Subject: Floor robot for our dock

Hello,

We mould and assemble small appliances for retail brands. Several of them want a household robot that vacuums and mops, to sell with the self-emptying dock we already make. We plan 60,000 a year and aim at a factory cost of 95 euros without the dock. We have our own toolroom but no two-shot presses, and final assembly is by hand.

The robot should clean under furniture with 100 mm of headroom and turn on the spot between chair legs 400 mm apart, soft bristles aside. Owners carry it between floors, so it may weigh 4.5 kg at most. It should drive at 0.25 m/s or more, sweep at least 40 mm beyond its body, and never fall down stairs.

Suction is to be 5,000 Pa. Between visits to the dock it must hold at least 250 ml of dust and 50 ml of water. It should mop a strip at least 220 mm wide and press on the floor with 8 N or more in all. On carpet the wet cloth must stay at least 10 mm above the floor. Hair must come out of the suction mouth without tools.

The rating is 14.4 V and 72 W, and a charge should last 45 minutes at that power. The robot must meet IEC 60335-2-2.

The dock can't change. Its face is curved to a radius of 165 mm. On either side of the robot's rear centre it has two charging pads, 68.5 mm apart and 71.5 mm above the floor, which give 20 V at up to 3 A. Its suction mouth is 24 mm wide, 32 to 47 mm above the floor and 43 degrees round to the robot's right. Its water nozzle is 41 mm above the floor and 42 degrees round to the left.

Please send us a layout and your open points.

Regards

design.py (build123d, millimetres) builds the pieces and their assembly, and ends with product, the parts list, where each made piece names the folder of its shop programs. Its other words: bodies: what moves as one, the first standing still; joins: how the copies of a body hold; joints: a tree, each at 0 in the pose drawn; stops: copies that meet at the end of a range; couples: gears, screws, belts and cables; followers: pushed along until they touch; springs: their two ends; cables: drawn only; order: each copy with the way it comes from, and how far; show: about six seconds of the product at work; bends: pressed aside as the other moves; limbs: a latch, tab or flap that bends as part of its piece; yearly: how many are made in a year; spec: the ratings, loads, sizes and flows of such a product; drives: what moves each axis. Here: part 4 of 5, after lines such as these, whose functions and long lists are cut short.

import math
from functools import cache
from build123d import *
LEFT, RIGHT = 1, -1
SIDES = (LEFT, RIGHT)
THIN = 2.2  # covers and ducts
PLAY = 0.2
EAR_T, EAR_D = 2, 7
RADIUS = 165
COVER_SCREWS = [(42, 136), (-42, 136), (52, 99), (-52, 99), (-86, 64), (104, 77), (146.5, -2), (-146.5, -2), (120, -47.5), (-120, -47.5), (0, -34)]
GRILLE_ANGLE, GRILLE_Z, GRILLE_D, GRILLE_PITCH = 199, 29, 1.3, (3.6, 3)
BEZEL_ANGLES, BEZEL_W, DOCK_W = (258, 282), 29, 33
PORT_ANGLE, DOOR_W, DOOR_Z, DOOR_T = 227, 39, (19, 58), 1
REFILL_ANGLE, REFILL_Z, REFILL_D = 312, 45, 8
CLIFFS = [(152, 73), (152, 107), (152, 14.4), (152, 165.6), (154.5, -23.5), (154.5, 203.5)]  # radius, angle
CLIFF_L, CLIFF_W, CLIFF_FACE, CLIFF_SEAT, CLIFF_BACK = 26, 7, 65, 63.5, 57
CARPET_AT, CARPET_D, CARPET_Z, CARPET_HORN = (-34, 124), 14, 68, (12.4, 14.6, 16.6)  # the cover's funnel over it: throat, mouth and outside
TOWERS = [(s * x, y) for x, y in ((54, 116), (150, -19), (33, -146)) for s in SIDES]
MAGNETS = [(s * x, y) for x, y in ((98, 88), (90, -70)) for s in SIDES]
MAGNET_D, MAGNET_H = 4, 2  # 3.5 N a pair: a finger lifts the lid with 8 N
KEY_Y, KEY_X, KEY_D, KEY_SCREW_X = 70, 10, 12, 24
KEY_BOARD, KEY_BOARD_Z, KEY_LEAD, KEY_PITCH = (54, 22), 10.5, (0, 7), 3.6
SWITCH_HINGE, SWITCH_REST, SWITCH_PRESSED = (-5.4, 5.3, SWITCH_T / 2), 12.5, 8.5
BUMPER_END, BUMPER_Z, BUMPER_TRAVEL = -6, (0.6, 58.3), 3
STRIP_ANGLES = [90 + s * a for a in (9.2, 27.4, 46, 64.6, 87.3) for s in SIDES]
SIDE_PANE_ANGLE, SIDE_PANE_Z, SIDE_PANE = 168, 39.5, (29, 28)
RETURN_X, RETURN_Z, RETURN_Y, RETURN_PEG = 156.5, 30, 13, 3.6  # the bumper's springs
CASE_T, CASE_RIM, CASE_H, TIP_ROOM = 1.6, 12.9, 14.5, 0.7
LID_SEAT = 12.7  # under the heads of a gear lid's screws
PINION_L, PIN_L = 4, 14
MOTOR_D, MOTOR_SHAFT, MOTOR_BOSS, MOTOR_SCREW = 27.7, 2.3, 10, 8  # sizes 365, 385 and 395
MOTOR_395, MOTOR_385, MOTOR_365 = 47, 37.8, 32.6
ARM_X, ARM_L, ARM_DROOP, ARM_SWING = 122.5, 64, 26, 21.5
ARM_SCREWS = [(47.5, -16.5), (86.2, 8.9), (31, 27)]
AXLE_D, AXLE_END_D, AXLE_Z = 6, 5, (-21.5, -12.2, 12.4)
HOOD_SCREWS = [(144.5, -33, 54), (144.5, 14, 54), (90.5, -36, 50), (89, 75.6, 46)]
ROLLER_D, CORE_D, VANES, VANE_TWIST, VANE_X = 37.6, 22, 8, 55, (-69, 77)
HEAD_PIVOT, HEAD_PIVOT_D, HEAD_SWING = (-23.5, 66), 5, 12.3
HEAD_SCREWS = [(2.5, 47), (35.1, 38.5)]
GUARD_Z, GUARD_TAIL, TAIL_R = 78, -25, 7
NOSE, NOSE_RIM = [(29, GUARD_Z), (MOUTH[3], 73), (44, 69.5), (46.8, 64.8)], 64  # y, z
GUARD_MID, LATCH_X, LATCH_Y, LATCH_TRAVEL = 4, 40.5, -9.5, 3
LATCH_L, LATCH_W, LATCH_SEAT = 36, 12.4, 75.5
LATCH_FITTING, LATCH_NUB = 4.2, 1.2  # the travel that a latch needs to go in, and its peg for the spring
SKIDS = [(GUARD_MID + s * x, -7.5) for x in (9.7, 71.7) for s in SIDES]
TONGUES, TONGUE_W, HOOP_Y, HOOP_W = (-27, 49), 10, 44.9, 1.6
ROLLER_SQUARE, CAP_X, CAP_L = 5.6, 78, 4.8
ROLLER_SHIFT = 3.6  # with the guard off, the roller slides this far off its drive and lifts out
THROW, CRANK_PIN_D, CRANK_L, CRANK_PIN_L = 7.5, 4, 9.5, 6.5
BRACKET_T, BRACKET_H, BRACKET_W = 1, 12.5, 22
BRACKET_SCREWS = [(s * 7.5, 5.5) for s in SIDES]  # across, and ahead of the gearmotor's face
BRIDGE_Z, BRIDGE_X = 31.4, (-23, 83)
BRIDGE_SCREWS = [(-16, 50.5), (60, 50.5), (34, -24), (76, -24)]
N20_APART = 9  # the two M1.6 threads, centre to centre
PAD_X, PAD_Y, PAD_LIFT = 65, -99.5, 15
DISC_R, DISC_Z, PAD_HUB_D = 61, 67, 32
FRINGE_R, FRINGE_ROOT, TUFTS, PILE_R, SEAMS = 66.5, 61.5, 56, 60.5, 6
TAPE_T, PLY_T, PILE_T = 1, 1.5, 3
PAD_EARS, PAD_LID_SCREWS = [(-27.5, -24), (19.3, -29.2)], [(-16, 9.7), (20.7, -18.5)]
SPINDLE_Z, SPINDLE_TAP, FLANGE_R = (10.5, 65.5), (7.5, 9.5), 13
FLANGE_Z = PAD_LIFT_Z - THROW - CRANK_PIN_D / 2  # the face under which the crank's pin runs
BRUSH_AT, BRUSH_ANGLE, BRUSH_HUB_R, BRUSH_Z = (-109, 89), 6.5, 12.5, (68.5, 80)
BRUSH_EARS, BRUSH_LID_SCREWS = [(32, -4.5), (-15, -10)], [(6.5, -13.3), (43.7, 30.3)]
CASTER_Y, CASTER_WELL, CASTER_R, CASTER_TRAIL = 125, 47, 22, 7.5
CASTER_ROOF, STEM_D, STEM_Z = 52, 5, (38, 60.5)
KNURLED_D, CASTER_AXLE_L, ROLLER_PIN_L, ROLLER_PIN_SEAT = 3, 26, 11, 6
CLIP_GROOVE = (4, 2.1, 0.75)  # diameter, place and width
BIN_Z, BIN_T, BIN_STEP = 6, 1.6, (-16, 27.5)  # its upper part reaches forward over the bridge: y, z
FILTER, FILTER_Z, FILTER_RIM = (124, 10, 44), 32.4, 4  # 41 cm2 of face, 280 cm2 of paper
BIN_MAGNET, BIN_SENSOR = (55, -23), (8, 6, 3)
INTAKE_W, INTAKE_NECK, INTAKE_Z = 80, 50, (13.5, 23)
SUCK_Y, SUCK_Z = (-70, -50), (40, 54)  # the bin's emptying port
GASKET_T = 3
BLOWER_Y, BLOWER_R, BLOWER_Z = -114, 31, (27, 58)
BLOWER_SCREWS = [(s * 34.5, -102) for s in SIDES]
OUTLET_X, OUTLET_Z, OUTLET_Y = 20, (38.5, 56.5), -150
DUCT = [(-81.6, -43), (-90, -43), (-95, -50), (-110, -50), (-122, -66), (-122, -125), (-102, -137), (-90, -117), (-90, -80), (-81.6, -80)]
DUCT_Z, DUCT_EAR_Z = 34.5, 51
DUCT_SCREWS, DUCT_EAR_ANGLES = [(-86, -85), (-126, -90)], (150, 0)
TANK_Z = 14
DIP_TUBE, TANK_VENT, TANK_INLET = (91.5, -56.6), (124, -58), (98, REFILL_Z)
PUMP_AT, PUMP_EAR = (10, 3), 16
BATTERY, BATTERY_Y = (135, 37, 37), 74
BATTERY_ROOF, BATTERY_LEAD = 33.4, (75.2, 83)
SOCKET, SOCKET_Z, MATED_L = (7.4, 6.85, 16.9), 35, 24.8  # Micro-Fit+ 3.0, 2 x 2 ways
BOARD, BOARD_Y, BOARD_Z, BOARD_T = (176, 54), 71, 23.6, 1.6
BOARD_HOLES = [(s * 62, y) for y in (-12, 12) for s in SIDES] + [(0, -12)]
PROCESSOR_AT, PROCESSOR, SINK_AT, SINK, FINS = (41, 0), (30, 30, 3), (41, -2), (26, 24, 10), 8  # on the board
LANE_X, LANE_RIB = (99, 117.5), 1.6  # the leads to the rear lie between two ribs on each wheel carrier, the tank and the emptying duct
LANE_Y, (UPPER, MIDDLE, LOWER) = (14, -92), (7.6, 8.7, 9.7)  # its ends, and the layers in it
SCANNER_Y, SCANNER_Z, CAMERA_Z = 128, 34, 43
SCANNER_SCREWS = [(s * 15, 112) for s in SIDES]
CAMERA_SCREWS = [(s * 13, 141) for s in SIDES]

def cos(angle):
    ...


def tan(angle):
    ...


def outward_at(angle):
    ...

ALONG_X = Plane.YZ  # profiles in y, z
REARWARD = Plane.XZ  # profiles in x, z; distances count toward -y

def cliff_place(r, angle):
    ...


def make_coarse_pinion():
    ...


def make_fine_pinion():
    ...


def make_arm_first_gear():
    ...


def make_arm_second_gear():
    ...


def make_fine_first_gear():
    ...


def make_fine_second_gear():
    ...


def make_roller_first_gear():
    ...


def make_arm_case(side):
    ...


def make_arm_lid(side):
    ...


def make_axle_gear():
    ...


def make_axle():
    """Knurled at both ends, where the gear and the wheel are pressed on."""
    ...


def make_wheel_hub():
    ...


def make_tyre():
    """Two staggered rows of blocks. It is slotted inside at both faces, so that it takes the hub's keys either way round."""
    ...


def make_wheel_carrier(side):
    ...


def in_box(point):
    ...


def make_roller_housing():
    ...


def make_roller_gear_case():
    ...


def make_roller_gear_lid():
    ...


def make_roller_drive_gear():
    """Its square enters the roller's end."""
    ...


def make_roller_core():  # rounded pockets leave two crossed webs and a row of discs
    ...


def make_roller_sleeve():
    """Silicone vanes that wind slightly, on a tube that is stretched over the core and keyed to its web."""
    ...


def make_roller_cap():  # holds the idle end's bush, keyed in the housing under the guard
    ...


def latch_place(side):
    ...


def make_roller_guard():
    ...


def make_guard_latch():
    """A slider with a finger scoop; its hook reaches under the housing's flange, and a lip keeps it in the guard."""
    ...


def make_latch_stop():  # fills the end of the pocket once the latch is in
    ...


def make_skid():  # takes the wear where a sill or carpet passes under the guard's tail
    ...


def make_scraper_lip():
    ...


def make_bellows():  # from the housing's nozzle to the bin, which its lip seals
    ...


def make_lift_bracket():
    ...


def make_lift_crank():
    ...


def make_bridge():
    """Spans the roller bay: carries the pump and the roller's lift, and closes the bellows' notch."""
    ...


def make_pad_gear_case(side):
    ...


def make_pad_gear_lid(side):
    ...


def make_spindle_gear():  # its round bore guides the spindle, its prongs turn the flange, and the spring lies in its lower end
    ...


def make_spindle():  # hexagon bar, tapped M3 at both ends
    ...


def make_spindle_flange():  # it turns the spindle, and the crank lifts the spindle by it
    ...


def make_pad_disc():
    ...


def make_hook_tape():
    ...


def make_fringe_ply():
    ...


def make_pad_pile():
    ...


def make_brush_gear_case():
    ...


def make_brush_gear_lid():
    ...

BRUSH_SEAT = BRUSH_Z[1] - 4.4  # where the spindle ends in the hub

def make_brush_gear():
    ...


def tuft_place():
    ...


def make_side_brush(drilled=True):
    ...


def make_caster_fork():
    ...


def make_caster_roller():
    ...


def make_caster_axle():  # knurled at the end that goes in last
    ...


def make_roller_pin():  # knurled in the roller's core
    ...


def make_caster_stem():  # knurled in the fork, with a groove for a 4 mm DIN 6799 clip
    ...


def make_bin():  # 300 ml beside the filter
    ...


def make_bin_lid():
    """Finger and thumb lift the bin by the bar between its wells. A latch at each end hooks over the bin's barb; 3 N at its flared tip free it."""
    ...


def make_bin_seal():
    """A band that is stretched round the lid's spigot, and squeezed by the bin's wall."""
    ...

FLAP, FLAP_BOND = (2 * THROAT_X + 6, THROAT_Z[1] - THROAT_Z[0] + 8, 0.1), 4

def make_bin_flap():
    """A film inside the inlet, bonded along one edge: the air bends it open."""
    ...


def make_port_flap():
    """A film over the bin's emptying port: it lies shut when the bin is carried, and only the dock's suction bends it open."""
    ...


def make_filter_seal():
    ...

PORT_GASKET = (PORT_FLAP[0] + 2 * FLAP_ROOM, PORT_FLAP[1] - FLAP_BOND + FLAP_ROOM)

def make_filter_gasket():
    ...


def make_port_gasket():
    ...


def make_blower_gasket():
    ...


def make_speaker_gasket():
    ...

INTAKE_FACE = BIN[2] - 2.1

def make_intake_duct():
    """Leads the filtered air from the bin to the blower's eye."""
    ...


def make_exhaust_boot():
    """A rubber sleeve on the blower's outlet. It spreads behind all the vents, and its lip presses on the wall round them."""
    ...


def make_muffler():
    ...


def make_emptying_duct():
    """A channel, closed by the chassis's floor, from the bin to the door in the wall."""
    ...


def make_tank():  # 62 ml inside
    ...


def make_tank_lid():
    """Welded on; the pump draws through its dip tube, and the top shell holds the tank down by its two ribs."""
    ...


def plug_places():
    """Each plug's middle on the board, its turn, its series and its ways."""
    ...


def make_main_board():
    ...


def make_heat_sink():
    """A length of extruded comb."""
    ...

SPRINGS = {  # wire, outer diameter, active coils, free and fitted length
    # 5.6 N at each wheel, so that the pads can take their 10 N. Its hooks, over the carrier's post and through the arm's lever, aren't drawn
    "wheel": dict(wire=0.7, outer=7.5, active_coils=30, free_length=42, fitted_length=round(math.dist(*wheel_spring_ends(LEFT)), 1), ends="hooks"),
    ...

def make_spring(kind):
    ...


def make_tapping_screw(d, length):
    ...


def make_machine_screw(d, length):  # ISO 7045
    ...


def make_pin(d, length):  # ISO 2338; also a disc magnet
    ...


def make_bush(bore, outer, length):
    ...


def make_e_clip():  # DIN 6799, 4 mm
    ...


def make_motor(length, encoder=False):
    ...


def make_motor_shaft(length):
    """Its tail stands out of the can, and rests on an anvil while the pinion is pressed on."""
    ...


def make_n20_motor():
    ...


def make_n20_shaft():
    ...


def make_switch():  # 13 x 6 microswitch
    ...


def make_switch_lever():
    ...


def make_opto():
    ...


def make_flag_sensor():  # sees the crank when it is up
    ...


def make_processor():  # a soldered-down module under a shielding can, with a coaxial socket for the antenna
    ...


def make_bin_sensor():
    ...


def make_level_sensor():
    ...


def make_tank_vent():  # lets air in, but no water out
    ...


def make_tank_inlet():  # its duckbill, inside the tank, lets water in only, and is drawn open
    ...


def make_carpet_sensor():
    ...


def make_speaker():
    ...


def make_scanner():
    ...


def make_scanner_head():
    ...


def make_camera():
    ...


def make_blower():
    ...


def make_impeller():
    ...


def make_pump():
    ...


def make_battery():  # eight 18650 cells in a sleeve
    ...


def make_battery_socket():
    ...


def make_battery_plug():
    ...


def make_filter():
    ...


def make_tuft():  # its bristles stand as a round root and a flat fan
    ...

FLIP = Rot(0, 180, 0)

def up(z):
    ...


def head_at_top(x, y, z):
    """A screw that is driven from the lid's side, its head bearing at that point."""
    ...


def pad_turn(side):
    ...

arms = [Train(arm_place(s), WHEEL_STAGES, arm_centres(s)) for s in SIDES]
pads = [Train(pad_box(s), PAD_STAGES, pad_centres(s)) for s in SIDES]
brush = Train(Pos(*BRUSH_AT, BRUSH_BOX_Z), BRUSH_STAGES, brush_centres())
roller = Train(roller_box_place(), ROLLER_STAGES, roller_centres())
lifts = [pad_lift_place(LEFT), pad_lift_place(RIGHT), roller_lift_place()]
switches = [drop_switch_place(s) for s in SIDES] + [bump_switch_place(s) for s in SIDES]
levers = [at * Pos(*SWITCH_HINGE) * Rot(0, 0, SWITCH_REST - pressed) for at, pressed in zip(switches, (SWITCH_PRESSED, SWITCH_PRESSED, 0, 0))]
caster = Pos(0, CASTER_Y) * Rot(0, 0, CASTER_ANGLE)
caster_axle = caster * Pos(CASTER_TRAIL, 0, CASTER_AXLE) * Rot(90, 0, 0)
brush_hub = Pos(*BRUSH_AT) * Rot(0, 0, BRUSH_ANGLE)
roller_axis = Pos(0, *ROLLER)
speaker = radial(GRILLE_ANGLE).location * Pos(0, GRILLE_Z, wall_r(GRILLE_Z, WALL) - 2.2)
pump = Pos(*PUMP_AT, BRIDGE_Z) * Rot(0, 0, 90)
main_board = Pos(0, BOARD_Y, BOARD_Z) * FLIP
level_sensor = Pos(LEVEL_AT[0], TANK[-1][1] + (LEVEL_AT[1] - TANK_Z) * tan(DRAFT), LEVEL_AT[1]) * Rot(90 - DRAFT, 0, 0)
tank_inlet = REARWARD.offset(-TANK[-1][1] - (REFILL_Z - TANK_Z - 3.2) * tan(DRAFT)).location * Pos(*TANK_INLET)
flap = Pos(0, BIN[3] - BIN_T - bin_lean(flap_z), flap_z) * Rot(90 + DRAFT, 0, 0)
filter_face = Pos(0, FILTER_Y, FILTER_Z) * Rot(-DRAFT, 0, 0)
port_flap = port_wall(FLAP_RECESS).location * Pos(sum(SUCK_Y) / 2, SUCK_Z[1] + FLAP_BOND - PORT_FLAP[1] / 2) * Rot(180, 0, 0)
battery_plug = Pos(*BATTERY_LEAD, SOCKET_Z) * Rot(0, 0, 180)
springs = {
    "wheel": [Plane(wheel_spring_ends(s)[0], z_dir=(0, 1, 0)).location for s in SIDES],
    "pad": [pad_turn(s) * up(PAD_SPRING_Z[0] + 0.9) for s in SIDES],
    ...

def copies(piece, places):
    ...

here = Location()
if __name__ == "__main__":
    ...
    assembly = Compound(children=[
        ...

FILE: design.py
        *copies(make_opto(), [cliff_place(*c) * up(CLIFF_FACE - 1.2) for c in CLIFFS]),  # Cliff sensor
        Pos(*CARPET_AT, CARPET_Z) * make_carpet_sensor(),  # Carpet sensor-1
        speaker * make_speaker(),  # Speaker-1
        speaker * make_speaker_gasket(),  # Speaker gasket-1
        *copies(make_switch(), switches),  # Switch
        *copies(make_switch_lever(), levers),  # Switch lever

        here * make_wheel_carrier(LEFT),  # Left wheel carrier-1
        here * make_wheel_carrier(RIGHT),  # Right wheel carrier-1
        *copies(make_tapping_screw(2.9, 9.5), [head_at_top(s * x, y, z - EAR_T) for s in SIDES for x, y, z in HOOD_SCREWS]),  # Carrier screw
        arms[0].frame * make_arm_case(LEFT),  # Left arm case-1
        arms[1].frame * make_arm_case(RIGHT),  # Right arm case-1
        arms[0].frame * make_arm_lid(LEFT),  # Left arm lid-1
        arms[1].frame * make_arm_lid(RIGHT),  # Right arm lid-1
        *copies(make_tapping_screw(2.2, 9.5), [t.frame * Pos(x, s * y, LID_SEAT) for t, s in zip(arms, SIDES) for x, y in ARM_SCREWS]),  # Arm screw
        *copies(make_motor(MOTOR_385, True), [t.motor for t in arms]),  # Wheel motor
        *copies(make_motor_shaft(MOTOR_385 + 3), [t.motor for t in arms]),  # Wheel motor shaft
        *copies(make_machine_screw(2.5, 4), [at for t in (*arms, *pads, brush, roller) for at in t.screws]),  # Motor screw
        *copies(make_coarse_pinion(), [t.pinion for t in (*arms, roller)]),  # Coarse pinion
        *copies(make_pin(3, PIN_L), [at for t in arms for at in t.pins]),  # Thick gear pin
        *copies(make_arm_first_gear(), [t.gears[1] for t in arms]),  # Arm first gear
        *copies(make_arm_second_gear(), [t.gears[2] for t in arms]),  # Arm second gear
        *copies(make_axle_gear(), [t.gears[3] for t in arms]),  # Axle gear
        *copies(make_axle(), [t.gears[3] for t in arms]),  # Axle
        *copies(make_bush(6, 10, 6), [t.gears[3] * up(z) for t in arms for z in (AXLE_Z[1] + PLAY, CASE_T - 6)]),  # Axle bush
        *copies(make_wheel_hub(), [t.gears[3] for t in arms]),  # Wheel hub
        *copies(make_tyre(), [t.gears[3] for t in arms]),  # Tyre
        *copies(make_spring("wheel"), springs["wheel"]),  # Wheel spring

        here * make_roller_housing(),  # Roller housing-1
        roller.frame * make_roller_gear_case(),  # Roller gear case-1
        roller.frame * make_roller_gear_lid(),  # Roller gear lid-1
        *copies(make_tapping_screw(2.9, 22), [roller.frame * Pos(*in_box(p), CASE_H) for p in HEAD_SCREWS]),  # Roller case screw
        roller.motor * make_motor(MOTOR_395),  # Roller motor-1
        roller.motor * make_motor_shaft(MOTOR_395),  # Roller motor shaft-1
        roller.pins[0] * make_pin(3, PIN_L),  # Roller gear pin-1
        roller.gears[1] * make_roller_first_gear(),  # Roller first gear-1
        roller.gears[2] * make_roller_drive_gear(),  # Roller drive gear-1
        *copies(make_bush(8, 12, 8), [roller.gears[2], brush.gears[3] * up(CASE_RIM)]),  # Drive bush
        roller_axis * make_roller_core(),  # Roller core-1
        roller_axis * ALONG_X.location * up(VANE_X[0]) * make_roller_sleeve(),  # Roller sleeve-1
        roller_axis * ALONG_X.location * up(VANE_X[1] - ROLLER_PIN_SEAT) * make_roller_pin(),  # Roller pin-1
        roller_axis * ALONG_X.location * up(CAP_X) * make_roller_cap(),  # Roller cap-1
        roller_axis * ALONG_X.location * up(CAP_X) * make_bush(3, 6, 4),  # Cap bush-1
        here * make_roller_guard(),  # Roller guard-1
        here * make_scraper_lip(),  # Scraper lip-1
        *copies(make_skid(), [Pos(*p, GUARD_Z - 2.2) for p in SKIDS]),  # Skid
        *copies(make_guard_latch(), [latch_place(s) for s in SIDES]),  # Guard latch
        *copies(make_latch_stop(), [latch_place(s) * Pos(-(LATCH_L + LATCH_FITTING + 0.3 + LATCH_TRAVEL) / 2, 0, LATCH_SEAT) for s in SIDES]),  # Latch stop
        *copies(make_spring("latch"), springs["latch"]),  # Latch spring
        *copies(make_spring("roller"), springs["roller"]),  # Roller spring
        here * make_bellows(),  # Bellows-1
        here * make_bridge(),  # Bridge-1
        *copies(make_tapping_screw(2.9, 9.5), [head_at_top(*p, BRIDGE_Z) for p in BRIDGE_SCREWS]),  # Bridge screw

        *copies(make_lift_bracket(), lifts),  # Lift bracket
        *copies(make_n20_motor(), lifts),  # Lift motor
        *copies(make_n20_shaft(), lifts),  # Lift motor shaft
        *copies(make_lift_crank(), lifts),  # Lift crank
        *copies(make_flag_sensor(), [at * Pos(0, -THROW - 1, BRACKET_T) for at in lifts]),  # Flag sensor
        *copies(make_machine_screw(1.6, 2.5), [at * head_at_top(0, -THROW - 1, 0) for at in lifts]),  # Flag screw
        *copies(make_machine_screw(1.6, 2.5), [at * Pos(s * N20_APART / 2, 0, BRACKET_T) for at in lifts for s in SIDES]),  # Lift motor screw
        *copies(make_tapping_screw(2.2, 6.5), [at * Pos(a, BRACKET_H - BRACKET_T, b) * Rot(90, 0, 0) for at in lifts for a, b in BRACKET_SCREWS]),  # Bracket screw

        pads[0].frame * make_pad_gear_case(LEFT),  # Left pad gear case-1
        pads[1].frame * make_pad_gear_case(RIGHT),  # Right pad gear case-1
        pads[0].frame * make_pad_gear_lid(LEFT),  # Left pad gear lid-1
        pads[1].frame * make_pad_gear_lid(RIGHT),  # Right pad gear lid-1
        *copies(make_tapping_screw(2.9, 9.5), [t.frame * head_at_top(s * x, y, 0) for t, s in zip(pads, SIDES) for x, y in PAD_EARS] + [brush.frame * head_at_top(*p, 0) for p in BRUSH_EARS]),  # Gearbox screw
        *copies(make_tapping_screw(2.2, 9.5), [t.frame * Pos(s * x, y, LID_SEAT) for t, s in zip(pads, SIDES) for x, y in PAD_LID_SCREWS] + [brush.frame * Pos(*p, LID_SEAT) for p in BRUSH_LID_SCREWS]),  # Gear lid screw
        *copies(make_motor(MOTOR_365), [t.motor for t in (*pads, brush)]),  # Short motor
        *copies(make_motor_shaft(MOTOR_365), [t.motor for t in (*pads, brush)]),  # Short motor shaft
        *copies(make_fine_pinion(), [t.pinion for t in (*pads, brush)]),  # Fine pinion
        *copies(make_pin(2, PIN_L), [at for t in (*pads, brush) for at in t.pins]),  # Thin gear pin
        *copies(make_fine_first_gear(), [t.gears[1] for t in (*pads, brush)]),  # Fine first gear
        *copies(make_fine_second_gear(), [t.gears[2] for t in (*pads, brush)]),  # Fine second gear
        *copies(make_spindle_gear(), [t.gears[3] for t in pads]),  # Spindle gear
        *copies(make_bush(14, 18, 4), [t.frame * up(CASE_T - 4) for t in pads]),  # Upper spindle bush
        *copies(make_bush(12, 16, 4), [t.frame * up(CASE_RIM) for t in pads]),  # Lower spindle bush
        *copies(make_spindle(), [pad_turn(s) * up(SPINDLE_Z[0]) for s in SIDES]),  # Spindle
        *copies(make_spindle_flange(), [pad_turn(s) for s in SIDES]),  # Spindle flange
        *copies(make_machine_screw(3, 8), [pad_turn(s) * at for s in SIDES for at in (up(FLANGE_Z - 3) * FLIP, up(SPINDLE_Z[1] + 2))]),  # Spindle screw
        *copies(make_spring("pad"), springs["pad"]),  # Pad spring
        *copies(make_pad_disc(), [pad_turn(s) for s in SIDES]),  # Pad disc
        *copies(make_hook_tape(), [pad_turn(s) * up(DISC_Z) for s in SIDES]),  # Hook tape
        *copies(make_fringe_ply(), [pad_turn(s) * up(DISC_Z + TAPE_T + k * PLY_T) * Rot(0, 0, (k + (s == LEFT)) * 180 / TUFTS) for s in SIDES for k in (0, 1)]),  # Fringe ply
        *copies(make_pad_pile(), [pad_turn(s) * up(DISC_Z + TAPE_T + 2 * PLY_T) for s in SIDES]),  # Pad pile

        brush.frame * make_brush_gear_case(),  # Brush gear case-1
        brush.frame * make_brush_gear_lid(),  # Brush gear lid-1
        brush.gears[3] * make_brush_gear(),  # Brush gear-1
        brush.gears[3] * up(CASE_T) * make_pin(3, 16),  # Brush gear pin-1
        Pos(*BRUSH_AT) * make_side_brush(),  # Side brush-1
        *copies(make_tuft(), [brush_hub * Rot(0, 0, a) * tuft_place().location for a in (0, 120, 240)]),  # Bristle tuft
        brush_hub * up(BRUSH_SEAT + 1.8) * make_tapping_screw(2.9, 9.5),  # Brush screw-1

        caster * make_caster_fork(),  # Caster fork-1
        caster_axle * make_caster_roller(),  # Caster roller-1
        caster_axle * up(-CASTER_AXLE_L / 2) * make_caster_axle(),  # Caster axle-1
        caster * make_caster_stem(),  # Caster stem-1
        Pos(0, CASTER_Y, STEM_Z[0] + CLIP_GROOVE[1] + 0.025) * Rot(0, 0, 90) * make_e_clip(),  # Caster clip-1

        here * make_bin(),  # Bin-1
        here * make_bin_lid(),  # Bin lid-1
        up(BIN_Z) * make_bin_seal(),  # Bin seal-1
        Pos(*BIN_MAGNET, BIN_STEP[1] - BIN_T - MAGNET_H) * make_pin(MAGNET_D, MAGNET_H),  # Bin magnet-1
        Pos(*BIN_MAGNET, BRIDGE_Z - BIN_SENSOR[2]) * make_bin_sensor(),  # Bin sensor-1
        flap * make_bin_flap(),  # Bin flap-1
        filter_face * Pos(0, FILTER[1] / 2) * make_filter(),  # Filter-1
        filter_face * REARWARD.location * make_filter_seal(),  # Filter seal-1
        Pos(0, INTAKE_FACE + GASKET_T, sum(INTAKE_Z) / 2) * REARWARD.location * make_filter_gasket(),  # Filter gasket-1
        here * make_intake_duct(),  # Intake duct-1
        Pos(0, BLOWER_Y, BLOWER_Z[0] - 2) * make_blower_gasket(),  # Blower gasket-1
        Pos(0, BLOWER_Y) * make_blower(),  # Blower-1
        Pos(0, BLOWER_Y) * make_impeller(),  # Impeller-1
        *copies(make_tapping_screw(2.9, 13), [head_at_top(*p, BLOWER_Z[0] - 2.2) for p in BLOWER_SCREWS]),  # Blower screw
        here * make_exhaust_boot(),  # Exhaust boot-1
        Pos(0, OUTLET_Y, sum(OUTLET_Z) / 2) * REARWARD.location * make_muffler(),  # Muffler-1
        here * make_emptying_duct(),  # Emptying duct-1
        port_flap * make_port_flap(),  # Port flap-1
        Pos(DUCT[0][0] - 0.1, sum(SUCK_Y) / 2, SUCK_Z[1] - PORT_GASKET[1] / 2) * ALONG_X.location * make_port_gasket(),  # Port gasket-1
        *copies(make_tapping_screw(2.9, 9.5), [head_at_top(*p, DUCT_EAR_Z - EAR_T) for p in DUCT_SCREWS]),  # Duct screw
        here * make_tank(),  # Tank-1
        here * make_tank_lid(),  # Tank lid-1
        Pos(*TANK_VENT, TANK_Z - THIN) * make_tank_vent(),  # Tank vent-1
        tank_inlet * make_tank_inlet(),  # Tank inlet-1
        level_sensor * make_level_sensor(),  # Level sensor-1
        pump * make_pump(),  # Pump-1
        *copies(make_tapping_screw(2.2, 6.5), [pump * head_at_top(s * PUMP_EAR, 0, -EAR_T) for s in SIDES]),  # Pump screw

        Pos(0, BATTERY_Y, BATTERY_ROOF + THIN + BATTERY[2] / 2) * make_battery(),  # Battery-1
        battery_plug * make_battery_socket(),  # Battery socket-1
        battery_plug * make_battery_plug(),  # Battery plug-1
        main_board * make_main_board(),  # Main board-1
        main_board * Pos(*PROCESSOR_AT, BOARD_T) * make_processor(),  # Processor-1
        main_board * Pos(*SINK_AT, BOARD_T + PROCESSOR[2]) * make_heat_sink(),  # Heat sink-1
        *copies(make_tapping_screw(2.9, 9.5), [head_at_top(x, BOARD_Y + y, BOARD_Z - BOARD_T) for x, y in BOARD_HOLES]),  # Board screw
        Pos(0, SCANNER_Y, SCANNER_Z) * make_scanner(),  # Scanner-1
        Pos(0, SCANNER_Y, SCANNER_Z) * make_scanner_head(),  # Scanner head-1
        Pos(0, SCANNER_Y, CAMERA_Z) * make_camera(),  # Camera-1
        *copies(make_tapping_screw(2.9, 9.5), [head_at_top(*p, SCANNER_Z - EAR_T) for p in SCANNER_SCREWS] + [head_at_top(*p, CAMERA_Z - 1 - EAR_T) for p in CAMERA_SCREWS]),  # Sensor screw
    ])


# ======== the product ========
WHITE, BLACK, SMOKE, GREY = "#ecece9 plastic", "#171717 plastic", "#1d1c20 plastic", "#5d6664 plastic"
TO_LID, TO_FLOOR, AHEAD, BEHIND = (0, 0, -1), (0, 0, 1), (0, 1, 0), (0, -1, 0)
SIDE_NAMES = ("left", "right")


def made(material, finish, *names, **more):
    return {name: {"folder": name.lower().replace(" ", "_"), "material": material, "finish": finish, **more} for name in names}


def bought(what, *names, **more):
    return {name: {"bought": what, **more} for name in names}


def unit(what, fixed, moving, grams, finish="zinc steel", material="steel", **more):
    return {**bought(what, fixed, material=material, finish=finish, grams=grams[0], **more), **bought(what, moving, material=material, finish=finish, grams=grams[1])}


def face_threads(d, pitch, x, depth):
    return [{"male": False, "d": d, "pitch": pitch, "from": [s * x, 0, 0], "to": [s * x, 0, -depth]} for s in SIDES]


def some(name, count, group=0):
    """The copies of a piece in one of several like modules."""
    return [f"{name}-{group * count + k + 1}" for k in range(count)]


def point(place):
    return tuple(place.position)


def way(place, sign=1):
    return tuple(Plane(place).z_dir * sign)


def put(names, source=None, travel=40):
    names = [names] if isinstance(names, str) else names
    return {"put": names, "from": source, "travel": travel} if source else {"put": names}


def group(name, *steps):
    return {"group": name, "steps": list(steps)}


def hinge(name, on, at, axis, swing=None, **more):
    return {"name": name, "type": "hinge", "on": on, "moves": name, "at": at, "axis": axis, **({"range": swing} if swing else {}), **more}


def slide(name, on, at, axis, travel, **more):
    return {"name": name, "type": "slide", "on": on, "moves": name, "at": at, "axis": axis, "range": [0, travel], **more}


def bush(size, grams, *names):
    return bought(f"sintered bronze bush {size}", *names, material="sintered bronze SINT-A50, oil-soaked", finish="bronze", grams=grams)


MOTOR_THREADS = face_threads(2.5, 0.45, MOTOR_SCREW, 3)
pieces = {
    **made("PC-ABS V0", WHITE, "Chassis"),
    **made("ABS V0", WHITE, "Bottom cover", "Top shell", "Roller gear case", "Roller gear lid"),  # what encloses battery, boards and motors is flame-retardant
    **made("ABS V0", BLACK, "Left wheel carrier", "Right wheel carrier", "Bridge", "Left pad gear case", "Right pad gear case", "Left pad gear lid", "Right pad gear lid",
           "Brush gear case", "Brush gear lid", "Contact bezel"),
    **made("ABS", WHITE, "Lid", "Bumper", "Bumper strip", "Roller housing", "Roller guard", "Latch stop"),
    **made("ABS", "#d9dadc plastic", "Pad disc"),
    **made("ABS", BLACK, "Wheel hub", "Roller core", "Roller cap", "Intake duct", "Emptying duct"),
    **made("ABS", "clear", "Bin", "Bin lid", "Tank", "Tank lid"),
    **made("PC", SMOKE, "Front window", "Side window", "Dock window", "Cliff housing"),
    **made("PA6-GF30 V0", BLACK, "Left arm case", "Right arm case", "Left arm lid", "Right arm lid"),
    **made("PA6-GF30", BLACK, "Arm second gear"),
    **made("PA6", BLACK, "Caster fork", "Caster roller", "Skid"),
    **made("PA6", "#d8cfb4 plastic", "Fine second gear", "Roller drive gear", "Spindle flange"),
    **made("acetal (POM)", WHITE, "Arm first gear", "Axle gear", "Fine first gear", "Spindle gear", "Brush gear", "Roller first gear", "Lift crank", "Guard latch"),
    **made("TPE", "#1b1b1b rubber", "Tyre"),
    **made("TPU", GREY, "Side brush"),
    **made("TPE", "#8d8d8a plastic", "Scraper lip"),
    **made("TPE", WHITE, "Port door"),
    **made("silicone", "#2b2d2d rubber", "Roller sleeve"),
    **made("silicone", "#e4e4e1 rubber", "Keypad", "Refill valve", "Bin seal"),
    **made("silicone", "black rubber", "Bellows"),
    **made("rubber EPDM", "black rubber", "Exhaust boot"),
    **made("foam", "black foam", "Filter gasket", "Port gasket", "Blower gasket", "Speaker gasket", "Filter seal", "Muffler"),
    **made("fabric", "#f0efe9 fabric", "Hook tape", "Fringe ply", "Pad pile"),
    **made("PET", "#b9c0c2 plastic", "Rating label"),
    **made("PET", "clear", "Bin flap", "Port flap", flexible=True),
    **made("brass C360", "brass", "Coarse pinion", "Fine pinion"),
    **made("phosphor bronze", "nickel", "Charging contact"),
    **made("galvanised steel DX51D", "zinc steel", "Lift bracket"),
    **made("stainless steel 304", "stainless steel", "Axle", "Caster stem", "Caster axle", "Roller pin"),
    **made("stainless steel 303", "stainless steel", "Spindle"),
    **made("spring steel", "steel", "Wheel spring", "Roller spring", "Bumper spring", "Latch spring"),
    **made("stainless steel 304", "stainless steel", "Pad spring"),
    **made("aluminium 6063-T6", "black anodised aluminium", "Heat sink"),
    **made("FR4", "green", "Main board", "Key board"),
    **bought("TAPPING 2.2x6.5", "Key screw", "Bracket screw", "Pump screw"),
    **bought("TAPPING 2.2x9.5", "Cover screw", "Strip screw", "Arm screw", "Gear lid screw"),
    **bought("TAPPING 2.9x9.5", "Shell screw", "Carrier screw", "Bridge screw", "Gearbox screw", "Brush screw", "Duct screw", "Board screw", "Sensor screw"),
    **bought("TAPPING 2.9x13", "Blower screw"),
    **bought("TAPPING 2.9x22", "Roller case screw"),
    # machine screws come with a locking patch
    **bought("ISO7045 M1.6x2.5", "Lift motor screw", "Flag screw"),
    **bought("ISO7045 M2.5x4", "Motor screw"),
    **bought("ISO7045 M3x8", "Spindle screw", finish="stainless steel"),
    **bought("ISO2338 2x14", "Thin gear pin"),
    **bought("ISO2338 3x14", "Thick gear pin"),
    **bought("ISO2338 3x14", "Roller gear pin"),
    **bought("ISO2338 3x16", "Brush gear pin"),
    **bought("DIN6799 4", "Caster clip"),
    **bought("MAGNET 4x2", "Lid magnet", "Shell magnet", "Bin magnet"),
    **bush("6 x 10 x 6", 2, "Axle bush"),
    **bush("8 x 12 x 8", 3.3, "Drive bush"),
    **bush("3 x 6 x 4", 0.6, "Cap bush"),
    **bush("14 x 18 x 4", 2.7, "Upper spindle bush"),
    **bush("12 x 16 x 4", 2.3, "Lower spindle bush"),
    **unit("brushed DC motor 385, 12 V, 6000 rpm, with Hall encoder", "Wheel motor", "Wheel motor shaft", (78.5, 2), threads=MOTOR_THREADS),
    **unit("brushed DC motor 395, 12 V, 10500 rpm", "Roller motor", "Roller motor shaft", (103.5, 2), threads=MOTOR_THREADS),
    **unit("brushed DC motor 365, 12 V, 8500 rpm", "Short motor", "Short motor shaft", (57, 1.5), threads=MOTOR_THREADS),
    **unit("micro metal gear motor N20, 12 V, 30 rpm", "Lift motor", "Lift motor shaft", (8.5, 1.5), threads=face_threads(1.6, 0.35, N20_APART / 2, 1.5)),
    **unit("brushless blower motor with impeller and driver, 14.4 V 45 W, 5000 Pa", "Blower", "Impeller", (150, 15), BLACK, "PBT"),
    **unit("time-of-flight laser scanner on its brushless motor, 5 V 1 W", "Scanner", "Scanner head", (40, 20), BLACK, "PC"),
    **unit("subminiature microswitch with lever, 13 x 6, 3 A", "Switch", "Switch lever", (0.5, 0.1), BLACK, "PBT"),
    **bought("lithium-ion pack 14.4 V 5200 mAh, 4S2P 18650, with protection board and thermistor", "Battery", material="PVC", finish="#2f6fb5 plastic", grams=400),
    **unit("panel-mount connector Micro-Fit+ 3.0, 4 ways, 12.5 A", "Battery socket", "Battery plug", (1.2, 0.8), BLACK, "PA66"),
    **bought("twin-outlet diaphragm water pump 12 V 2 W", "Pump", material="PP", finish=WHITE, grams=62),
    **bought("camera module with two line lasers 5 V 1 W", "Camera", material="PC", finish=BLACK, grams=15),
    **bought("infrared emitter and receiver module 3.3 V", "Cliff sensor", "Wall sensor", material="PC", finish=BLACK, grams=1.5),
    **bought("reflective optical switch 3.3 V", "Flag sensor", material="PC", finish=BLACK, grams=0.3, threads=[{"male": False, "d": 1.6, "pitch": 0.35, "from": [0, 0, 0], "to": [0, 0, 2.5]}]),
    **bought("Linux system-on-module 30 x 30, 5 V 2 W, with its own memory, flash, regulators, audio codec and Wi-Fi", "Processor", material="FR4", finish="nickel", grams=5),
    **bought("self-adhesive Hall switch module 3.3 V", "Bin sensor", material="PC", finish=BLACK, grams=0.4),
    **bought("self-adhesive capacitive water level strip 3.3 V", "Level sensor", material="polyimide", finish=BLACK, grams=0.8),
    **bought("self-adhesive foil antenna 2.4 GHz", "Antenna", material="polyimide", finish=BLACK, grams=0.3),
    **bought("self-adhesive water-repellent breather membrane 7 mm", "Tank vent", material="PET", finish=WHITE, grams=0.02),
    **bought("duckbill check valve with a 3 mm hose barb, for solvent bonding", "Tank inlet", material="ABS", finish=WHITE, grams=0.2),
    **bought("ultrasonic carpet sensor 300 kHz 5 V", "Carpet sensor", material="aluminium", finish="#c9c9c6 paint", grams=4),
    **bought("water-resistant voice loudspeaker, 28 mm, 8 ohm 1 W", "Speaker", material="steel", finish="zinc steel", grams=6),
    **bought("pleated HEPA filter cassette with a pre-filter mesh, 124 x 44 x 10", "Filter", material="paper", finish="white", grams=28),
    **bought("nylon bristle tuft 48 mm", "Bristle tuft", material="PA6", finish="#666461 plastic", grams=0.4, flexible=True),
}

bodies, joints, couples, joins, drives, followers, stops, sprung = {"frame": ["Chassis-1"]}, [], [], [], [], [], [], []


def geared(train, name, on, motor, gears, output, rated, peak, speed):
    """Joints, meshes and the drive of one train. gears: its copies from the pinion to the output wheel."""
    names = [f"{name} rotor", *(f"{name} gear {k}" for k in range(1, len(gears) - 1)), name]
    shaft = motor.replace("-", " shaft-")
    for joint, gear, place in zip(names, gears, train.gears):
        bodies[joint] = [gear]
        joints.append(hinge(joint, on, point(place), train.axis))
    bodies[names[0]].append(shaft)
    bodies[name] += output
    joins.append([gears[0], shaft, "press"])
    for k, (_, pinion, wheel) in reversed(list(enumerate(train.stages))):
        couples.append({"follows": names[k], "drive": names[k + 1], "ratio": -wheel / pinion, "between": gears[k:k + 2]})
    drives.append({"joint": name, "by": [motor, shaft], "rated": rated, "peak": peak, "speed": speed})


def train_steps(train, motor, screws, pins, gears):
    """Motor, pinion, pins and gears go into the open case."""
    outward = train.axis
    return [put([motor, motor.replace("-", " shaft-")], way(train.frame, -1), 45), put(screws, outward, 20), put(gears[0], outward, 20), put(pins, outward, 20),
            *(put(g, outward, 20) for g in gears[1:])]


def spring(kind, k, a, b):
    place = springs[kind][k]
    sprung.append({"copy": f"{kind.capitalize()} spring-{k + 1}", "from": [a, point(place)], "to": [b, point(place * up(SPRINGS[kind]["fitted_length"]))]})


def lift(k, name):
    """A gearmotor that turns its crank half a turn; returns the steps that build it on its bracket."""
    place, motor, shaft, crank = lifts[k], *(f"Lift {n}-{k + 1}" for n in ("motor", "motor shaft", "crank"))
    bodies[name] = [shaft, crank]
    joints.append(hinge(name, "frame", point(place), way(place), [0, 180]))
    joins.append([crank, shaft, "press"])
    drives.append({"joint": name, "by": [motor, shaft], "rated": 0.06, "peak": 0.22, "speed": 180})
    return [group(name, put(f"Lift bracket-{k + 1}"), put([motor, shaft], way(place, -1), 15), put(some("Lift motor screw", 2, k), way(place), 10),
                  put(f"Flag sensor-{k + 1}", way(place), 10), put(f"Flag screw-{k + 1}", way(place, -1), 30), put(crank, way(place), 15)),
            {"put": [f"@{name}"], "path": [way(place, -7), (0, 0, -40)]}, put(some("Bracket screw", 2, k), TO_LID)]


def switch(k, name, by, swing):
    bodies[name] = [f"Switch lever-{k + 1}"]
    joints.append(hinge(name, "frame", point(levers[k]), way(switches[k], -1), swing))
    followers.append({"joint": name, "between": [f"Switch lever-{k + 1}", by], "toward": -1})
    return put([f"Switch-{k + 1}", f"Switch lever-{k + 1}"], TO_LID, 15)


wheel_steps, carrier_steps, pad_steps, mop_steps = [], [], [], []
for k, (side, hand) in enumerate(zip(SIDES, SIDE_NAMES)):
    n, outward, inward = k + 1, (side, 0, 0), (-side, 0, 0)

    # wheel module: 8 mN m x 65.6 x 0.8 = 0.42 N m; the driver's limit of 1.1 A gives 1 N m
    arm, train, carrier = f"{hand} arm", arms[k], f"{hand.capitalize()} wheel carrier-1"
    case, lid = f"{hand.capitalize()} arm case-1", f"{hand.capitalize()} arm lid-1"
    gears = [f"{g}-{n}" for g in ("Coarse pinion", "Arm first gear", "Arm second gear", "Axle gear")]
    pins, bushes, screws = some("Thick gear pin", 2, k), some("Axle bush", 2, k), some("Motor screw", 2, k)
    bodies[arm] = [case, lid, f"Wheel motor-{n}", *pins, *bushes, *screws, *some("Arm screw", 3, k)]
    joints.append(hinge(arm, "frame", point(train.frame), (1, 0, 0), [0, ARM_SWING]))
    stops += [{"joint": arm, "at": 0, "between": [case, "Chassis-1"]}, {"joint": arm, "at": ARM_SWING, "between": [case, carrier]}]
    geared(train, f"{hand} wheel", arm, f"Wheel motor-{n}", gears, [f"Axle-{n}", f"Wheel hub-{n}", f"Tyre-{n}"], 0.42, 1, 520)
    joins += [[part, case, "press"] for part in pins + bushes] + [[pin, lid, "press"] for pin in pins]
    joins += [[f"Axle-{n}", f"{part}-{n}", "press"] for part in ("Axle gear", "Wheel hub")]
    joins += [[f"Tyre-{n}", f"Wheel hub-{n}", "press"], [f"Switch-{n}", carrier, "press"]]
    spring("wheel", k, "frame", arm)
    wheel_steps += [
        group(arm, put(case), put(bushes[0], inward, 15), put(bushes[1], outward, 25), *train_steps(train, f"Wheel motor-{n}", screws, pins, gears[:3]),
              group(f"{hand} axle", put(f"Axle-{n}"), put(gears[3], outward, 15)), put(f"@{hand} axle", outward, 45), put(lid, outward, 15), put(some("Arm screw", 3, k), outward, 15),
              group(f"{hand} wheel", put(f"Wheel hub-{n}"), put(f"Tyre-{n}", inward, 30)), put(f"@{hand} wheel", inward, 30)),
        put(f"@{arm}", TO_LID, 120)]
    carrier_steps += [put(carrier, TO_LID, 80), put(some("Carrier screw", len(HOOD_SCREWS), k), TO_LID, 60), put(f"Wheel spring-{n}", TO_LID, 20),
                      switch(k, f"{hand} drop switch", case, [-SWITCH_PRESSED, 2])]

    # mop module: 5.5 mN m x 42 x 0.75 = 0.17 N m at 180 rpm; the driver's limit of 1 A gives 0.37 N m
    pad, train, cloth = f"{hand} pad", pads[k], [*some("Fringe ply", 2, k), f"Pad pile-{n}"]
    case, lid = f"{hand.capitalize()} pad gear case-1", f"{hand.capitalize()} pad gear lid-1"
    gears = [f"{g}-{n}" for g in ("Fine pinion", "Fine first gear", "Fine second gear", "Spindle gear")]
    pins, screws = some("Thin gear pin", 2, k), some("Spindle screw", 2, k)
    geared(train, pad, "frame", f"Short motor-{n}", gears, [], 0.17, 0.37, 1080)
    bodies[f"{pad} lift"] = [f"Spindle-{n}", f"Spindle flange-{n}", f"Pad disc-{n}", f"Hook tape-{n}", *screws, *cloth]
    joints.append(slide(f"{pad} lift", pad, point(train.frame), TO_FLOOR, PAD_LIFT))
    followers.append({"joint": f"{pad} lift", "between": [f"Spindle flange-{n}", f"Lift crank-{n}"], "toward": 1})
    spring("pad", k, pad, f"{pad} lift")
    joins += [[pin, part, "press"] for pin in pins for part in (case, lid)] + [[f"Upper spindle bush-{n}", case, "press"], [f"Lower spindle bush-{n}", lid, "press"]]
    joins += [[f"Hook tape-{n}", f"Pad disc-{n}", "glue"], [cloth[0], f"Hook tape-{n}", "sew"], [*cloth[:2], "sew"], [*cloth[1:], "sew"]]
    pad_steps += [
        group(f"{pad} drive", put(case), put(f"Upper spindle bush-{n}", TO_FLOOR, 25), *train_steps(train, f"Short motor-{n}", some("Motor screw", 2, 2 + k), pins, gears[:3]),
              put(gears[3], TO_FLOOR), group(f"{pad} lid", put(lid), put(f"Lower spindle bush-{n}", TO_LID, 10)), put(f"@{pad} lid", TO_FLOOR, 15),
              put(some("Gear lid screw", 2, k), TO_FLOOR, 15), *lift(k, f"{pad} crank"),
              group(f"{hand} spindle", put(f"Spindle-{n}"), put(f"Spindle flange-{n}", TO_LID, 10), put(screws[0], TO_LID, 15)), put(f"@{hand} spindle", TO_LID, 65)),
        put(f"@{pad} drive", TO_LID, 70), put(some("Gearbox screw", 2, k), TO_LID, 55)]
    mop_steps += [put(f"Pad spring-{n}", TO_FLOOR), group(pad, put(f"Pad disc-{n}"), put(f"Hook tape-{n}", TO_FLOOR, 10), *(put(ply, TO_FLOOR, 10) for ply in cloth)),
                  put(f"@{pad}", TO_FLOOR), put(screws[1], TO_FLOOR, 20)]

# roller: 11.5 mN m x 8.1 x 0.88 = 0.08 N m at 1100 rpm; the driver's limit of 1.8 A gives 0.12 N m
roller_gears = ["Coarse pinion-3", "Roller first gear-1", "Roller drive gear-1"]
bodies["roller lift"] = ["Roller housing-1", "Roller gear case-1", "Roller gear lid-1", "Roller motor-1", "Roller gear pin-1", "Drive bush-1", "Roller cap-1", "Cap bush-1",
                         "Roller guard-1", "Scraper lip-1", *some("Skid", 4), *some("Latch stop", 2), *some("Roller case screw", 2), *some("Motor screw", 2, 5)]
joints.append(hinge("roller lift", "frame", (0, *HEAD_PIVOT), (1, 0, 0), [0, HEAD_SWING]))
followers.append({"joint": "roller lift", "between": ["Roller housing-1", "Lift crank-3"], "toward": 1})
stops.append({"joint": "roller lift", "at": HEAD_SWING, "between": ["Roller housing-1", "Chassis-1"]})
spring("roller", 0, "frame", "roller lift")
geared(roller, "roller", "roller lift", "Roller motor-1", roller_gears, ["Roller core-1", "Roller sleeve-1", "Roller pin-1"], 0.08, 0.12, 6600)
for k, (side, hand) in enumerate(zip(SIDES, SIDE_NAMES)):
    latch = f"Guard latch-{k + 1}"
    bodies[f"{hand} latch"] = [latch]
    joints.append(slide(f"{hand} latch", "roller lift", point(latch_place(side) * up(LATCH_SEAT)), (-side, 0, 0), LATCH_TRAVEL))
    stops += [{"joint": f"{hand} latch", "at": end, "between": [latch, part]} for end, part in ((0, "Roller guard-1"), (LATCH_TRAVEL, f"Latch stop-{k + 1}"))]
    spring("latch", k, "roller lift", f"{hand} latch")
    spring("bumper", k, "frame", "bumper")

# side brush: run at 150 rpm; 2.7 mN m x 29.8 x 0.75 = 0.06 N m; the driver's limit of 0.5 A gives 0.11 N m
brush_gears, tufts = ["Fine pinion-3", "Fine first gear-3", "Fine second gear-3", "Brush gear-1"], some("Bristle tuft", 3)
geared(brush, "side brush", "frame", "Short motor-3", brush_gears, ["Side brush-1", "Brush screw-1", *tufts], 0.06, 0.11, 900)

bodies |= {"bumper": ["Bumper-1", "Bumper strip-1", "Front window-1", "Side window-1", "Wall sensor-1", *some("Strip screw", len(STRIP_ANGLES))],
           "caster swivel": ["Caster fork-1", "Caster stem-1", "Caster axle-1", "Caster clip-1"], "caster roller": ["Caster roller-1"],
           "scanner": ["Scanner head-1"], "blower": ["Impeller-1"]}
# The bumper also floats 2.3 to each side on its pegs, and then works that side's switch alone; only its travel backward is a joint
joints += [slide("bumper", "frame", (0, RADIUS, RETURN_Z), BEHIND, BUMPER_TRAVEL),
           hinge("caster swivel", "frame", point(caster * up(CASTER_ROOF)), TO_FLOOR), hinge("caster roller", "caster swivel", point(caster_axle), way(caster_axle)),
           hinge("scanner", "frame", (0, SCANNER_Y, SCANNER_Z), TO_FLOOR), hinge("blower", "frame", (0, BLOWER_Y, BLOWER_Z[0]), TO_FLOOR)]
stops += [{"joint": "bumper", "at": end, "between": ["Bumper-1", "Top shell-1"]} for end in (0, BUMPER_TRAVEL)]
drives += [{"joint": "scanner", "by": ["Scanner-1", "Scanner head-1"], "rated": 0.002, "peak": 0.005, "speed": 2160},
           {"joint": "blower", "by": ["Blower-1", "Impeller-1"], "rated": 0.012, "peak": 0.025, "speed": 180000}]
bump_steps = [switch(2 + k, f"{hand} bump switch", "Bumper-1", [0, 11.7]) for k, hand in enumerate(SIDE_NAMES)]

cliffs = list(zip(some("Cliff housing", len(CLIFFS)), some("Cliff sensor", len(CLIFFS))))

magnets = list(zip(some("Lid magnet", len(MAGNETS)), some("Shell magnet", len(MAGNETS))))
joins += [[a, b, "press"] for a, b in [
    *((part, "Chassis-1") for part in ("Port door-1", "Refill valve-1", "Switch-3", "Switch-4")), *((tuft, "Side brush-1") for tuft in tufts),
    *((pin, part) for pin in some("Thin gear pin", 2, 2) for part in ("Brush gear case-1", "Brush gear lid-1")), ("Brush gear pin-1", "Brush gear case-1"), ("Drive bush-2", "Brush gear lid-1"),
    *(("Roller gear pin-1", f"Roller gear {part}-1") for part in ("case", "lid")),
    ("Drive bush-1", "Roller gear case-1"), ("Cap bush-1", "Roller cap-1"), ("Roller pin-1", "Roller core-1"), ("Roller sleeve-1", "Roller core-1"),
    ("Scraper lip-1", "Roller guard-1"), ("Caster stem-1", "Caster fork-1"), ("Caster axle-1", "Caster fork-1"),
    ("Charging contact-1", "Contact bezel-1"), ("Charging contact-2", "Contact bezel-2"), ("Exhaust boot-1", "Blower-1"), ("Muffler-1", "Exhaust boot-1"), ("Bin seal-1", "Bin lid-1")]]
joins += [[a, b, "glue"] for a, b in [
    ("Rating label-1", "Bottom cover-1"), ("Front window-1", "Bumper-1"), ("Side window-1", "Bumper-1"), ("Speaker-1", "Speaker gasket-1"), ("Bin flap-1", "Bin-1"),
    ("Heat sink-1", "Processor-1"), ("Antenna-1", "Top shell-1"), ("Filter gasket-1", "Intake duct-1"), ("Port gasket-1", "Emptying duct-1"),
    *((m, "Lid-1") for m, _ in magnets), *((m, "Top shell-1") for _, m in magnets), ("Tank vent-1", "Tank lid-1"), ("Tank inlet-1", "Tank-1"),
    *cliffs, ("Wall sensor-1", "Side window-1"), ("Wall sensor-2", "Dock window-1"), ("Filter seal-1", "Filter-1"), ("Port flap-1", "Bin-1"),
    ("Bin magnet-1", "Bin-1"), ("Bin sensor-1", "Bridge-1"), ("Level sensor-1", "Tank-1"),
    *((part, "Roller guard-1") for part in (*some("Skid", 4), *some("Latch stop", 2))),
    *((part, "Chassis-1") for part in ("Dock window-1", "Contact bezel-1", "Contact bezel-2", "Speaker gasket-1", "Carpet sensor-1"))]]
joins += [[cup, "Chassis-1", "snap"] for cup, _ in cliffs] + [["Bin lid-1", "Bin-1", "snap"], ["Battery socket-1", "Chassis-1", "snap"]]
joins += [[a, b, "magnet"] for a, b in magnets] + [["Tank lid-1", "Tank-1", "weld"], ["Processor-1", "Main board-1", "solder"]]


def film(name, place, size):
    """A check valve that bends at the edge of its bonded strip."""
    root = FLAP_BOND - size[1] / 2
    return {"name": name, "of": f"{name.capitalize()}-1", "box": [[-size[0], root, -1], [size[0], size[1], 1]], "at": point(place * Pos(0, root, size[2])),
            "axis": tuple(Plane(place).x_dir), "range": [0, 40]}


def inward_at(angle):
    return outward_at(angle + 180)


order = [
    put("Chassis-1"),
    *(step for cup, sensor in cliffs for step in (put(cup, TO_FLOOR, 25), put(sensor, TO_LID, 60))),  # each cup snaps in empty, while its walls can still give
    put("Carpet sensor-1", TO_FLOOR, 25),
    group("blower", put(["Blower-1", "Impeller-1"]), put("Exhaust boot-1", BEHIND, 15), put("Muffler-1", BEHIND, 15), put("Blower gasket-1", TO_LID, 10)), put("@blower", TO_LID, 70),
    *(step for k, a in enumerate(BEZEL_ANGLES) for step in (put(f"Contact bezel-{k + 1}", inward_at(a), 10), put(f"Charging contact-{k + 1}", outward_at(a), 15))),
    group("dock receiver", put("Dock window-1"), put("Wall sensor-2", AHEAD, 12)), put("@dock receiver", AHEAD, 10),
    put("Port door-1", outward_at(PORT_ANGLE), 15), put("Refill valve-1", outward_at(REFILL_ANGLE), 15),
    group("speaker", put("Speaker-1"), put("Speaker gasket-1", outward_at(GRILLE_ANGLE), 8)), put("@speaker", inward_at(GRILLE_ANGLE), 6),
    group("caster", put("Caster fork-1"), put("Caster stem-1", TO_LID, 15), put("Caster roller-1", TO_FLOOR, 25), put("Caster axle-1", way(caster_axle), 40)),
    put("@caster", TO_FLOOR, 45), put("Caster clip-1", BEHIND, 10), *bump_steps,
    group("emptying duct", put("Emptying duct-1"), put("Port gasket-1", (1, 0, 0), 8)),
    put("@emptying duct", TO_LID, 65), put(some("Duct screw", 2), TO_LID, 60),
    group("tank", put("Tank-1"), put("Tank lid-1", TO_LID, 50), put("Tank vent-1", TO_LID, 10), put(["Tank inlet-1", "Level sensor-1"], BEHIND, 12)), put("@tank", TO_LID, 65),
    *pad_steps,
    group("intake", put("Intake duct-1"), put("Filter gasket-1", AHEAD, 8)), put("@intake", TO_LID), put(some("Blower screw", 2), TO_LID),
    group("brush drive", put("Brush gear case-1"), *train_steps(brush, "Short motor-3", some("Motor screw", 2, 4), [*some("Thin gear pin", 2, 2), "Brush gear pin-1"], brush_gears),
          group("brush lid", put("Brush gear lid-1"), put("Drive bush-2", TO_LID, 15)), put("@brush lid", TO_FLOOR, 25), put(some("Gear lid screw", 2, 2), TO_FLOOR, 20)),
    put("@brush drive", TO_LID, 80), put(some("Gearbox screw", 2, 2), TO_LID, 55),
    group("roller", put("Roller core-1"), put("Roller pin-1", (1, 0, 0), 15), put("Roller sleeve-1", (1, 0, 0), 165),
          group("roller cap", put("Roller cap-1"), put("Cap bush-1", (-1, 0, 0), 10)), put("@roller cap", (1, 0, 0), 12)),
    group("roller drive", put("Roller gear case-1"), put("Drive bush-1", roller.axis, 20), *train_steps(roller, "Roller motor-1", some("Motor screw", 2, 5), ["Roller gear pin-1"], roller_gears[:2]),
          put("Roller drive gear-1", roller.axis, 30), put("Roller gear lid-1", roller.axis, 10)),
    group("roller module", put("Roller housing-1"), put("@roller drive", roller.axis, 50), put(some("Roller case screw", 2), roller.axis, 30), put("Bellows-1", BEHIND, 10)),
    put("@roller module", TO_LID, 90), *wheel_steps, *carrier_steps, put("Roller spring-1", TO_LID, 70),
    group("bridge", put("Bridge-1"), put(["Pump-1", "Bin sensor-1"], TO_LID, 10), put(some("Pump screw", 2), TO_LID, 30)), put("@bridge", TO_LID, 45), put(some("Bridge screw", 4), TO_LID),
    *lift(2, "roller crank"),
    group("main board", put("Main board-1"), put("Processor-1", TO_LID, 10), put("Heat sink-1", TO_LID, 10)), put("@main board", TO_LID), put(some("Board screw", len(BOARD_HOLES)), TO_LID),
    put("Camera-1", TO_LID, 50), put(some("Sensor screw", 2, 1), TO_LID, 50), put(["Scanner-1", "Scanner head-1"], TO_LID), put(some("Sensor screw", 2), TO_LID),
    group("bumper", put("Bumper-1"), put("Front window-1", AHEAD, 10), put("Side window-1", inward_at(SIDE_PANE_ANGLE), 10), put("Wall sensor-1", inward_at(SIDE_PANE_ANGLE), 12),
          put(some("Bumper spring", 2), BEHIND, 10)),
    put("@bumper", AHEAD, 190), put("Bumper strip-1", TO_FLOOR, 60), put(some("Strip screw", len(STRIP_ANGLES)), TO_FLOOR, 20),
    group("top", put("Top shell-1"), put([m for _, m in magnets], TO_LID, 10), put(["Keypad-1", "Antenna-1"], TO_FLOOR, 15), put("Key board-1", TO_FLOOR, 10), put(some("Key screw", 2), TO_FLOOR, 15)),
    put("@top", TO_LID, 60), put(some("Shell screw", len(TOWERS)), TO_LID, 65),
    put(["Battery socket-1", "Battery plug-1"], way(battery_plug), 45), put("Battery-1", TO_FLOOR, 50), put("Bottom cover-1", TO_FLOOR, 60), put(some("Cover screw", len(COVER_SCREWS)), TO_FLOOR, 20), put("Rating label-1", TO_FLOOR, 10),
    {"put": ["@roller"], "path": [[ROLLER_SHIFT, 0, 0], [0, 0, 45]]},
    group("guard", put("Roller guard-1"), put("Scraper lip-1", TO_FLOOR, 10), put(some("Skid", 4), TO_FLOOR, 10), put(some("Latch spring", 2), TO_LID, 10)),
    {"put": ["@guard"], "turn": {"at": (0, HOOP_Y, NOSE_RIM), "axis": (1, 0, 0), "angle": -18}, "path": [[0, -1.2, 0.6], [0, 0, 30]]},
    *({"put": [f"Guard latch-{k + 1}"], "path": [[-side * (LATCH_FITTING - 0.1), 0, 0], [0, 0, 20]]} for k, side in enumerate(SIDES)), put(some("Latch stop", 2), TO_FLOOR, 10),
    group("side brush", put("Side brush-1"), *(put(tuft, way(brush_hub * Rot(0, 0, 120 * k) * tuft_place().location), 10) for k, tuft in enumerate(tufts))),
    put("@side brush", TO_FLOOR), put("Brush screw-1", TO_FLOOR, 20), *mop_steps,
    group("filter", put("Filter-1"), put("Filter seal-1", BEHIND, 8)),
    group("bin", put("Bin-1"), {"put": ["Bin flap-1"], "path": [[0, -5, 0], [0, 0, -60]]}, put("Port flap-1", (-1, 0, 0), 8), put("Bin magnet-1", TO_LID, 25), put("@filter", TO_LID, 55),
          group("bin lid", put("Bin lid-1"), put("Bin seal-1", TO_FLOOR, 25)), put("@bin lid", TO_LID, 25)), put("@bin", TO_LID, 70),
    group("lid", put("Lid-1"), put([m for m, _ in magnets], TO_FLOOR, 10)), put("@lid", TO_LID, 15),
]


POWER, RETURN, SIGNAL, HOSE = "red rubber", "black rubber", "grey rubber", "clear"


def lane(side, across, z):
    """The two ends of a straight run between the lane's ribs, clear of all that turns."""
    return [(side * (LANE_X[0] + across), y, z) for y in LANE_Y]


def lead(corners, d, finish, body="frame"):
    """A cable through its corners, each rounded to 3.5 d. Its far end is on the body that it serves."""
    points, r = [Vector(c) for c in corners], 3.5 * d
    through = [("frame", points[0], (points[1] - points[0]).normalized())]
    for a, b, c in zip(points, points[1:], points[2:]):
        before, after = (b - a).normalized(), (c - b).normalized()
        half = before.get_angle(after) / 2
        middle = [(b + (after - before).normalized() * (r / cos(half) - r), (before + after).normalized())] if half > 25 else []
        through += [("frame", *p) for p in ((b - before * r * tan(half), before), *middle, (b + after * r * tan(half), after))]
    through.append((body, points[-1], (points[-1] - points[-2]).normalized()))
    return {"d": d, "finish": finish, "through": [[on, tuple(at), tuple(heading)] for on, at, heading in through]}


def plugged(plug, rise, corners, d=1, finish=SIGNAL, body="frame", pin=0):
    """A lead that rises from its plug on the main board, so many pins from the plug's middle."""
    x, y, turn, (_, pitch, height), _ = plug_places()[plug]
    top = (main_board * Pos(x, y, BOARD_T + height) * Rot(0, 0, turn) * Pos(pin * pitch, 0)).position
    return lead([top, top - (0, 0, rise), *corners], d, finish, body)


# Supply rails, all on the main board:
#   VBAT  14.4 V, 7 A with every drive at its rating: from the pack through a 10 A plug and fuse, a shunt that the controller reads, and a main switch.
#         The start key closes that switch and the controller holds it, so the robot ships and is stored off. Over 72 W, by the shunt and the pack's voltage, the controller slows the blower
#   DOCK  20 V 3 A from the contacts: a BQ24650 charges the pack with 1 A to 16.76 V, by itself and watching the pack's thermistor
#   +5V   2 A step-down from the dock or VBAT, so that it runs with a flat pack: scanner, camera, carpet sensor, amplifier and processor module
#   +3V3  0.8 A regulator from +5V: controller, inertial sensor, encoders, infrared, bin and water sensors
# Loads, each on the plug and lead of its name:
#   wheels (1.1 A), roller (1.8 A), pads (1 A), side brush (0.5 A) and the three lifts (0.33 A): a DRV8870 bridge each, which limits a stall to that current.
#         The controller reads the current of roller, pads and side brush and the wheels' encoders, and stops a jammed motor
#   wheel encoders and lift flags: on their motors' plugs; pump (0.2 A): a low-side MOSFET and a diode
#   blower (3.1 A): its own driver, with a speed input and a tachometer
#   six cliff sensors, wall, carpet and water sensor, two keys: analogue inputs; dock receiver, bin sensor, bump and drop switches: digital inputs
#   processor module: serial ports to controller and scanner, USB to the camera, audio to the speaker's class D amplifier, Wi-Fi
# There are no brakes and no stop button: a key, a drop switch or a cliff sensor makes the controller cut the drives.
# The hoses are silicone, 2.5 x 4. Grey leads are flat cables and d is their thickness.
# The leads to antenna and keys lie in loops 180 long
cables = [
    # the pack's own leads, AWG 16, without the slack that lets it be lifted out and unplugged
    *(lead([point(battery_plug * Pos(a, b, z)) for z in (MATED_L, MATED_L + 4)] + [(BATTERY[0] / 2, BATTERY_LEAD[1] - b, z)], d, finish)
      for a, b, z, d, finish in ((-1.5, -1.5, 70, 2.1, POWER), (-1.5, 1.5, 70, 2.1, RETURN), (1.5, -1.5, 67, 0.8, SIGNAL))),
    lead([(102.8, -114.1, 45), (100, -111, 45), (98, -101.7, 45), (98, -96.7, 45)], 4, HOSE),  # refill valve to tank
    lead([(91.5, -43.6, 9.6), (91.5, -38, 9.6), (84, -12, 10.5), (55, -3, 14), (39, -3, 14.4), (34, -3, 14.4)], 4, HOSE),  # tank to pump
    lead([(34, -3, 22.4), (40, -3, 22.4), (84, -12, 20), (93, -28, 10.5), (101.3, -56, 8.8), (101.3, -92, 8.8), (100, -118, 16), (47, -118, 26), (39, -93, 33), (37, -90, 47), (37, -90, 53)], 4, HOSE),  # pump to left pad
    lead([(34, 9, 14.4), (38, 9, 14.4), (60, 2, 18), (93, -11, 34), (92, -25, 15), (105.6, -52, 8.8), (105.6, -92, 8.8), (102, -119, 8.5), (-31, -115, 9), (-42, -108, 22), (-39, -93, 37), (-37, -90, 48), (-37, -90, 53)], 4, HOSE),  # pump to right pad
    lead([(68.5, 98, 17.5), (68.5, 116, 17.5), (87, 102, 23), (91, 90, 27), (76.7, 84.5, 27), (76.7, 84.5, 35)], 2.1, POWER),  # pack
    lead([(72.5, 98, 17.5), (72.5, 112, 17.5), (88, 102, 20), (92, 85, 27), (76.7, 81.5, 27), (76.7, 81.5, 35)], 2.1, RETURN),  # pack
    lead([(76.5, 98, 17.5), (76.5, 105, 17.5), (75, 98, 27), (73.7, 84.5, 30), (73.7, 84.5, 35)], 0.8, SIGNAL),  # thermistor
    lead([(-51, 83.5, 19.1), (-56, 83.5, 19.1), (-70, 80, 10), (-62, 56, 10), (-100, 52, 12), (-125, 82, 12), (-110, 104, 12), (-104, 88, 13), (-110, 72, 6.9)], 1.1, "black rubber"),  # processor to antenna
    *(plugged("keys", 6 + k, [(30 + k, 90 + k, 10 - k / 2), (60 + k, 86 + 1.2 * k, 9), (80 + 2.2 * k, 62 - k, 9), (40 - k, 56 - 1.4 * k, 11), (34 - k, 76 - 1.2 * k, 14), (8 - k * KEY_PITCH, 76 - 1.2 * k, 15),
                          (-k * KEY_PITCH, KEY_Y + KEY_LEAD[1], 12.7)], 1, finish, pin=k) for k, finish in ((1.5, POWER), (0.5, SIGNAL), (-0.5, RETURN), (-1.5, SIGNAL))),
    plugged("left pad", 5, [(88, 40, 8.5), *lane(LEFT, 10, UPPER), (105, -116, 8), (88, -128, 8), (47.5, -127.2, 9.6)], 1.3, POWER, pin=-0.5),
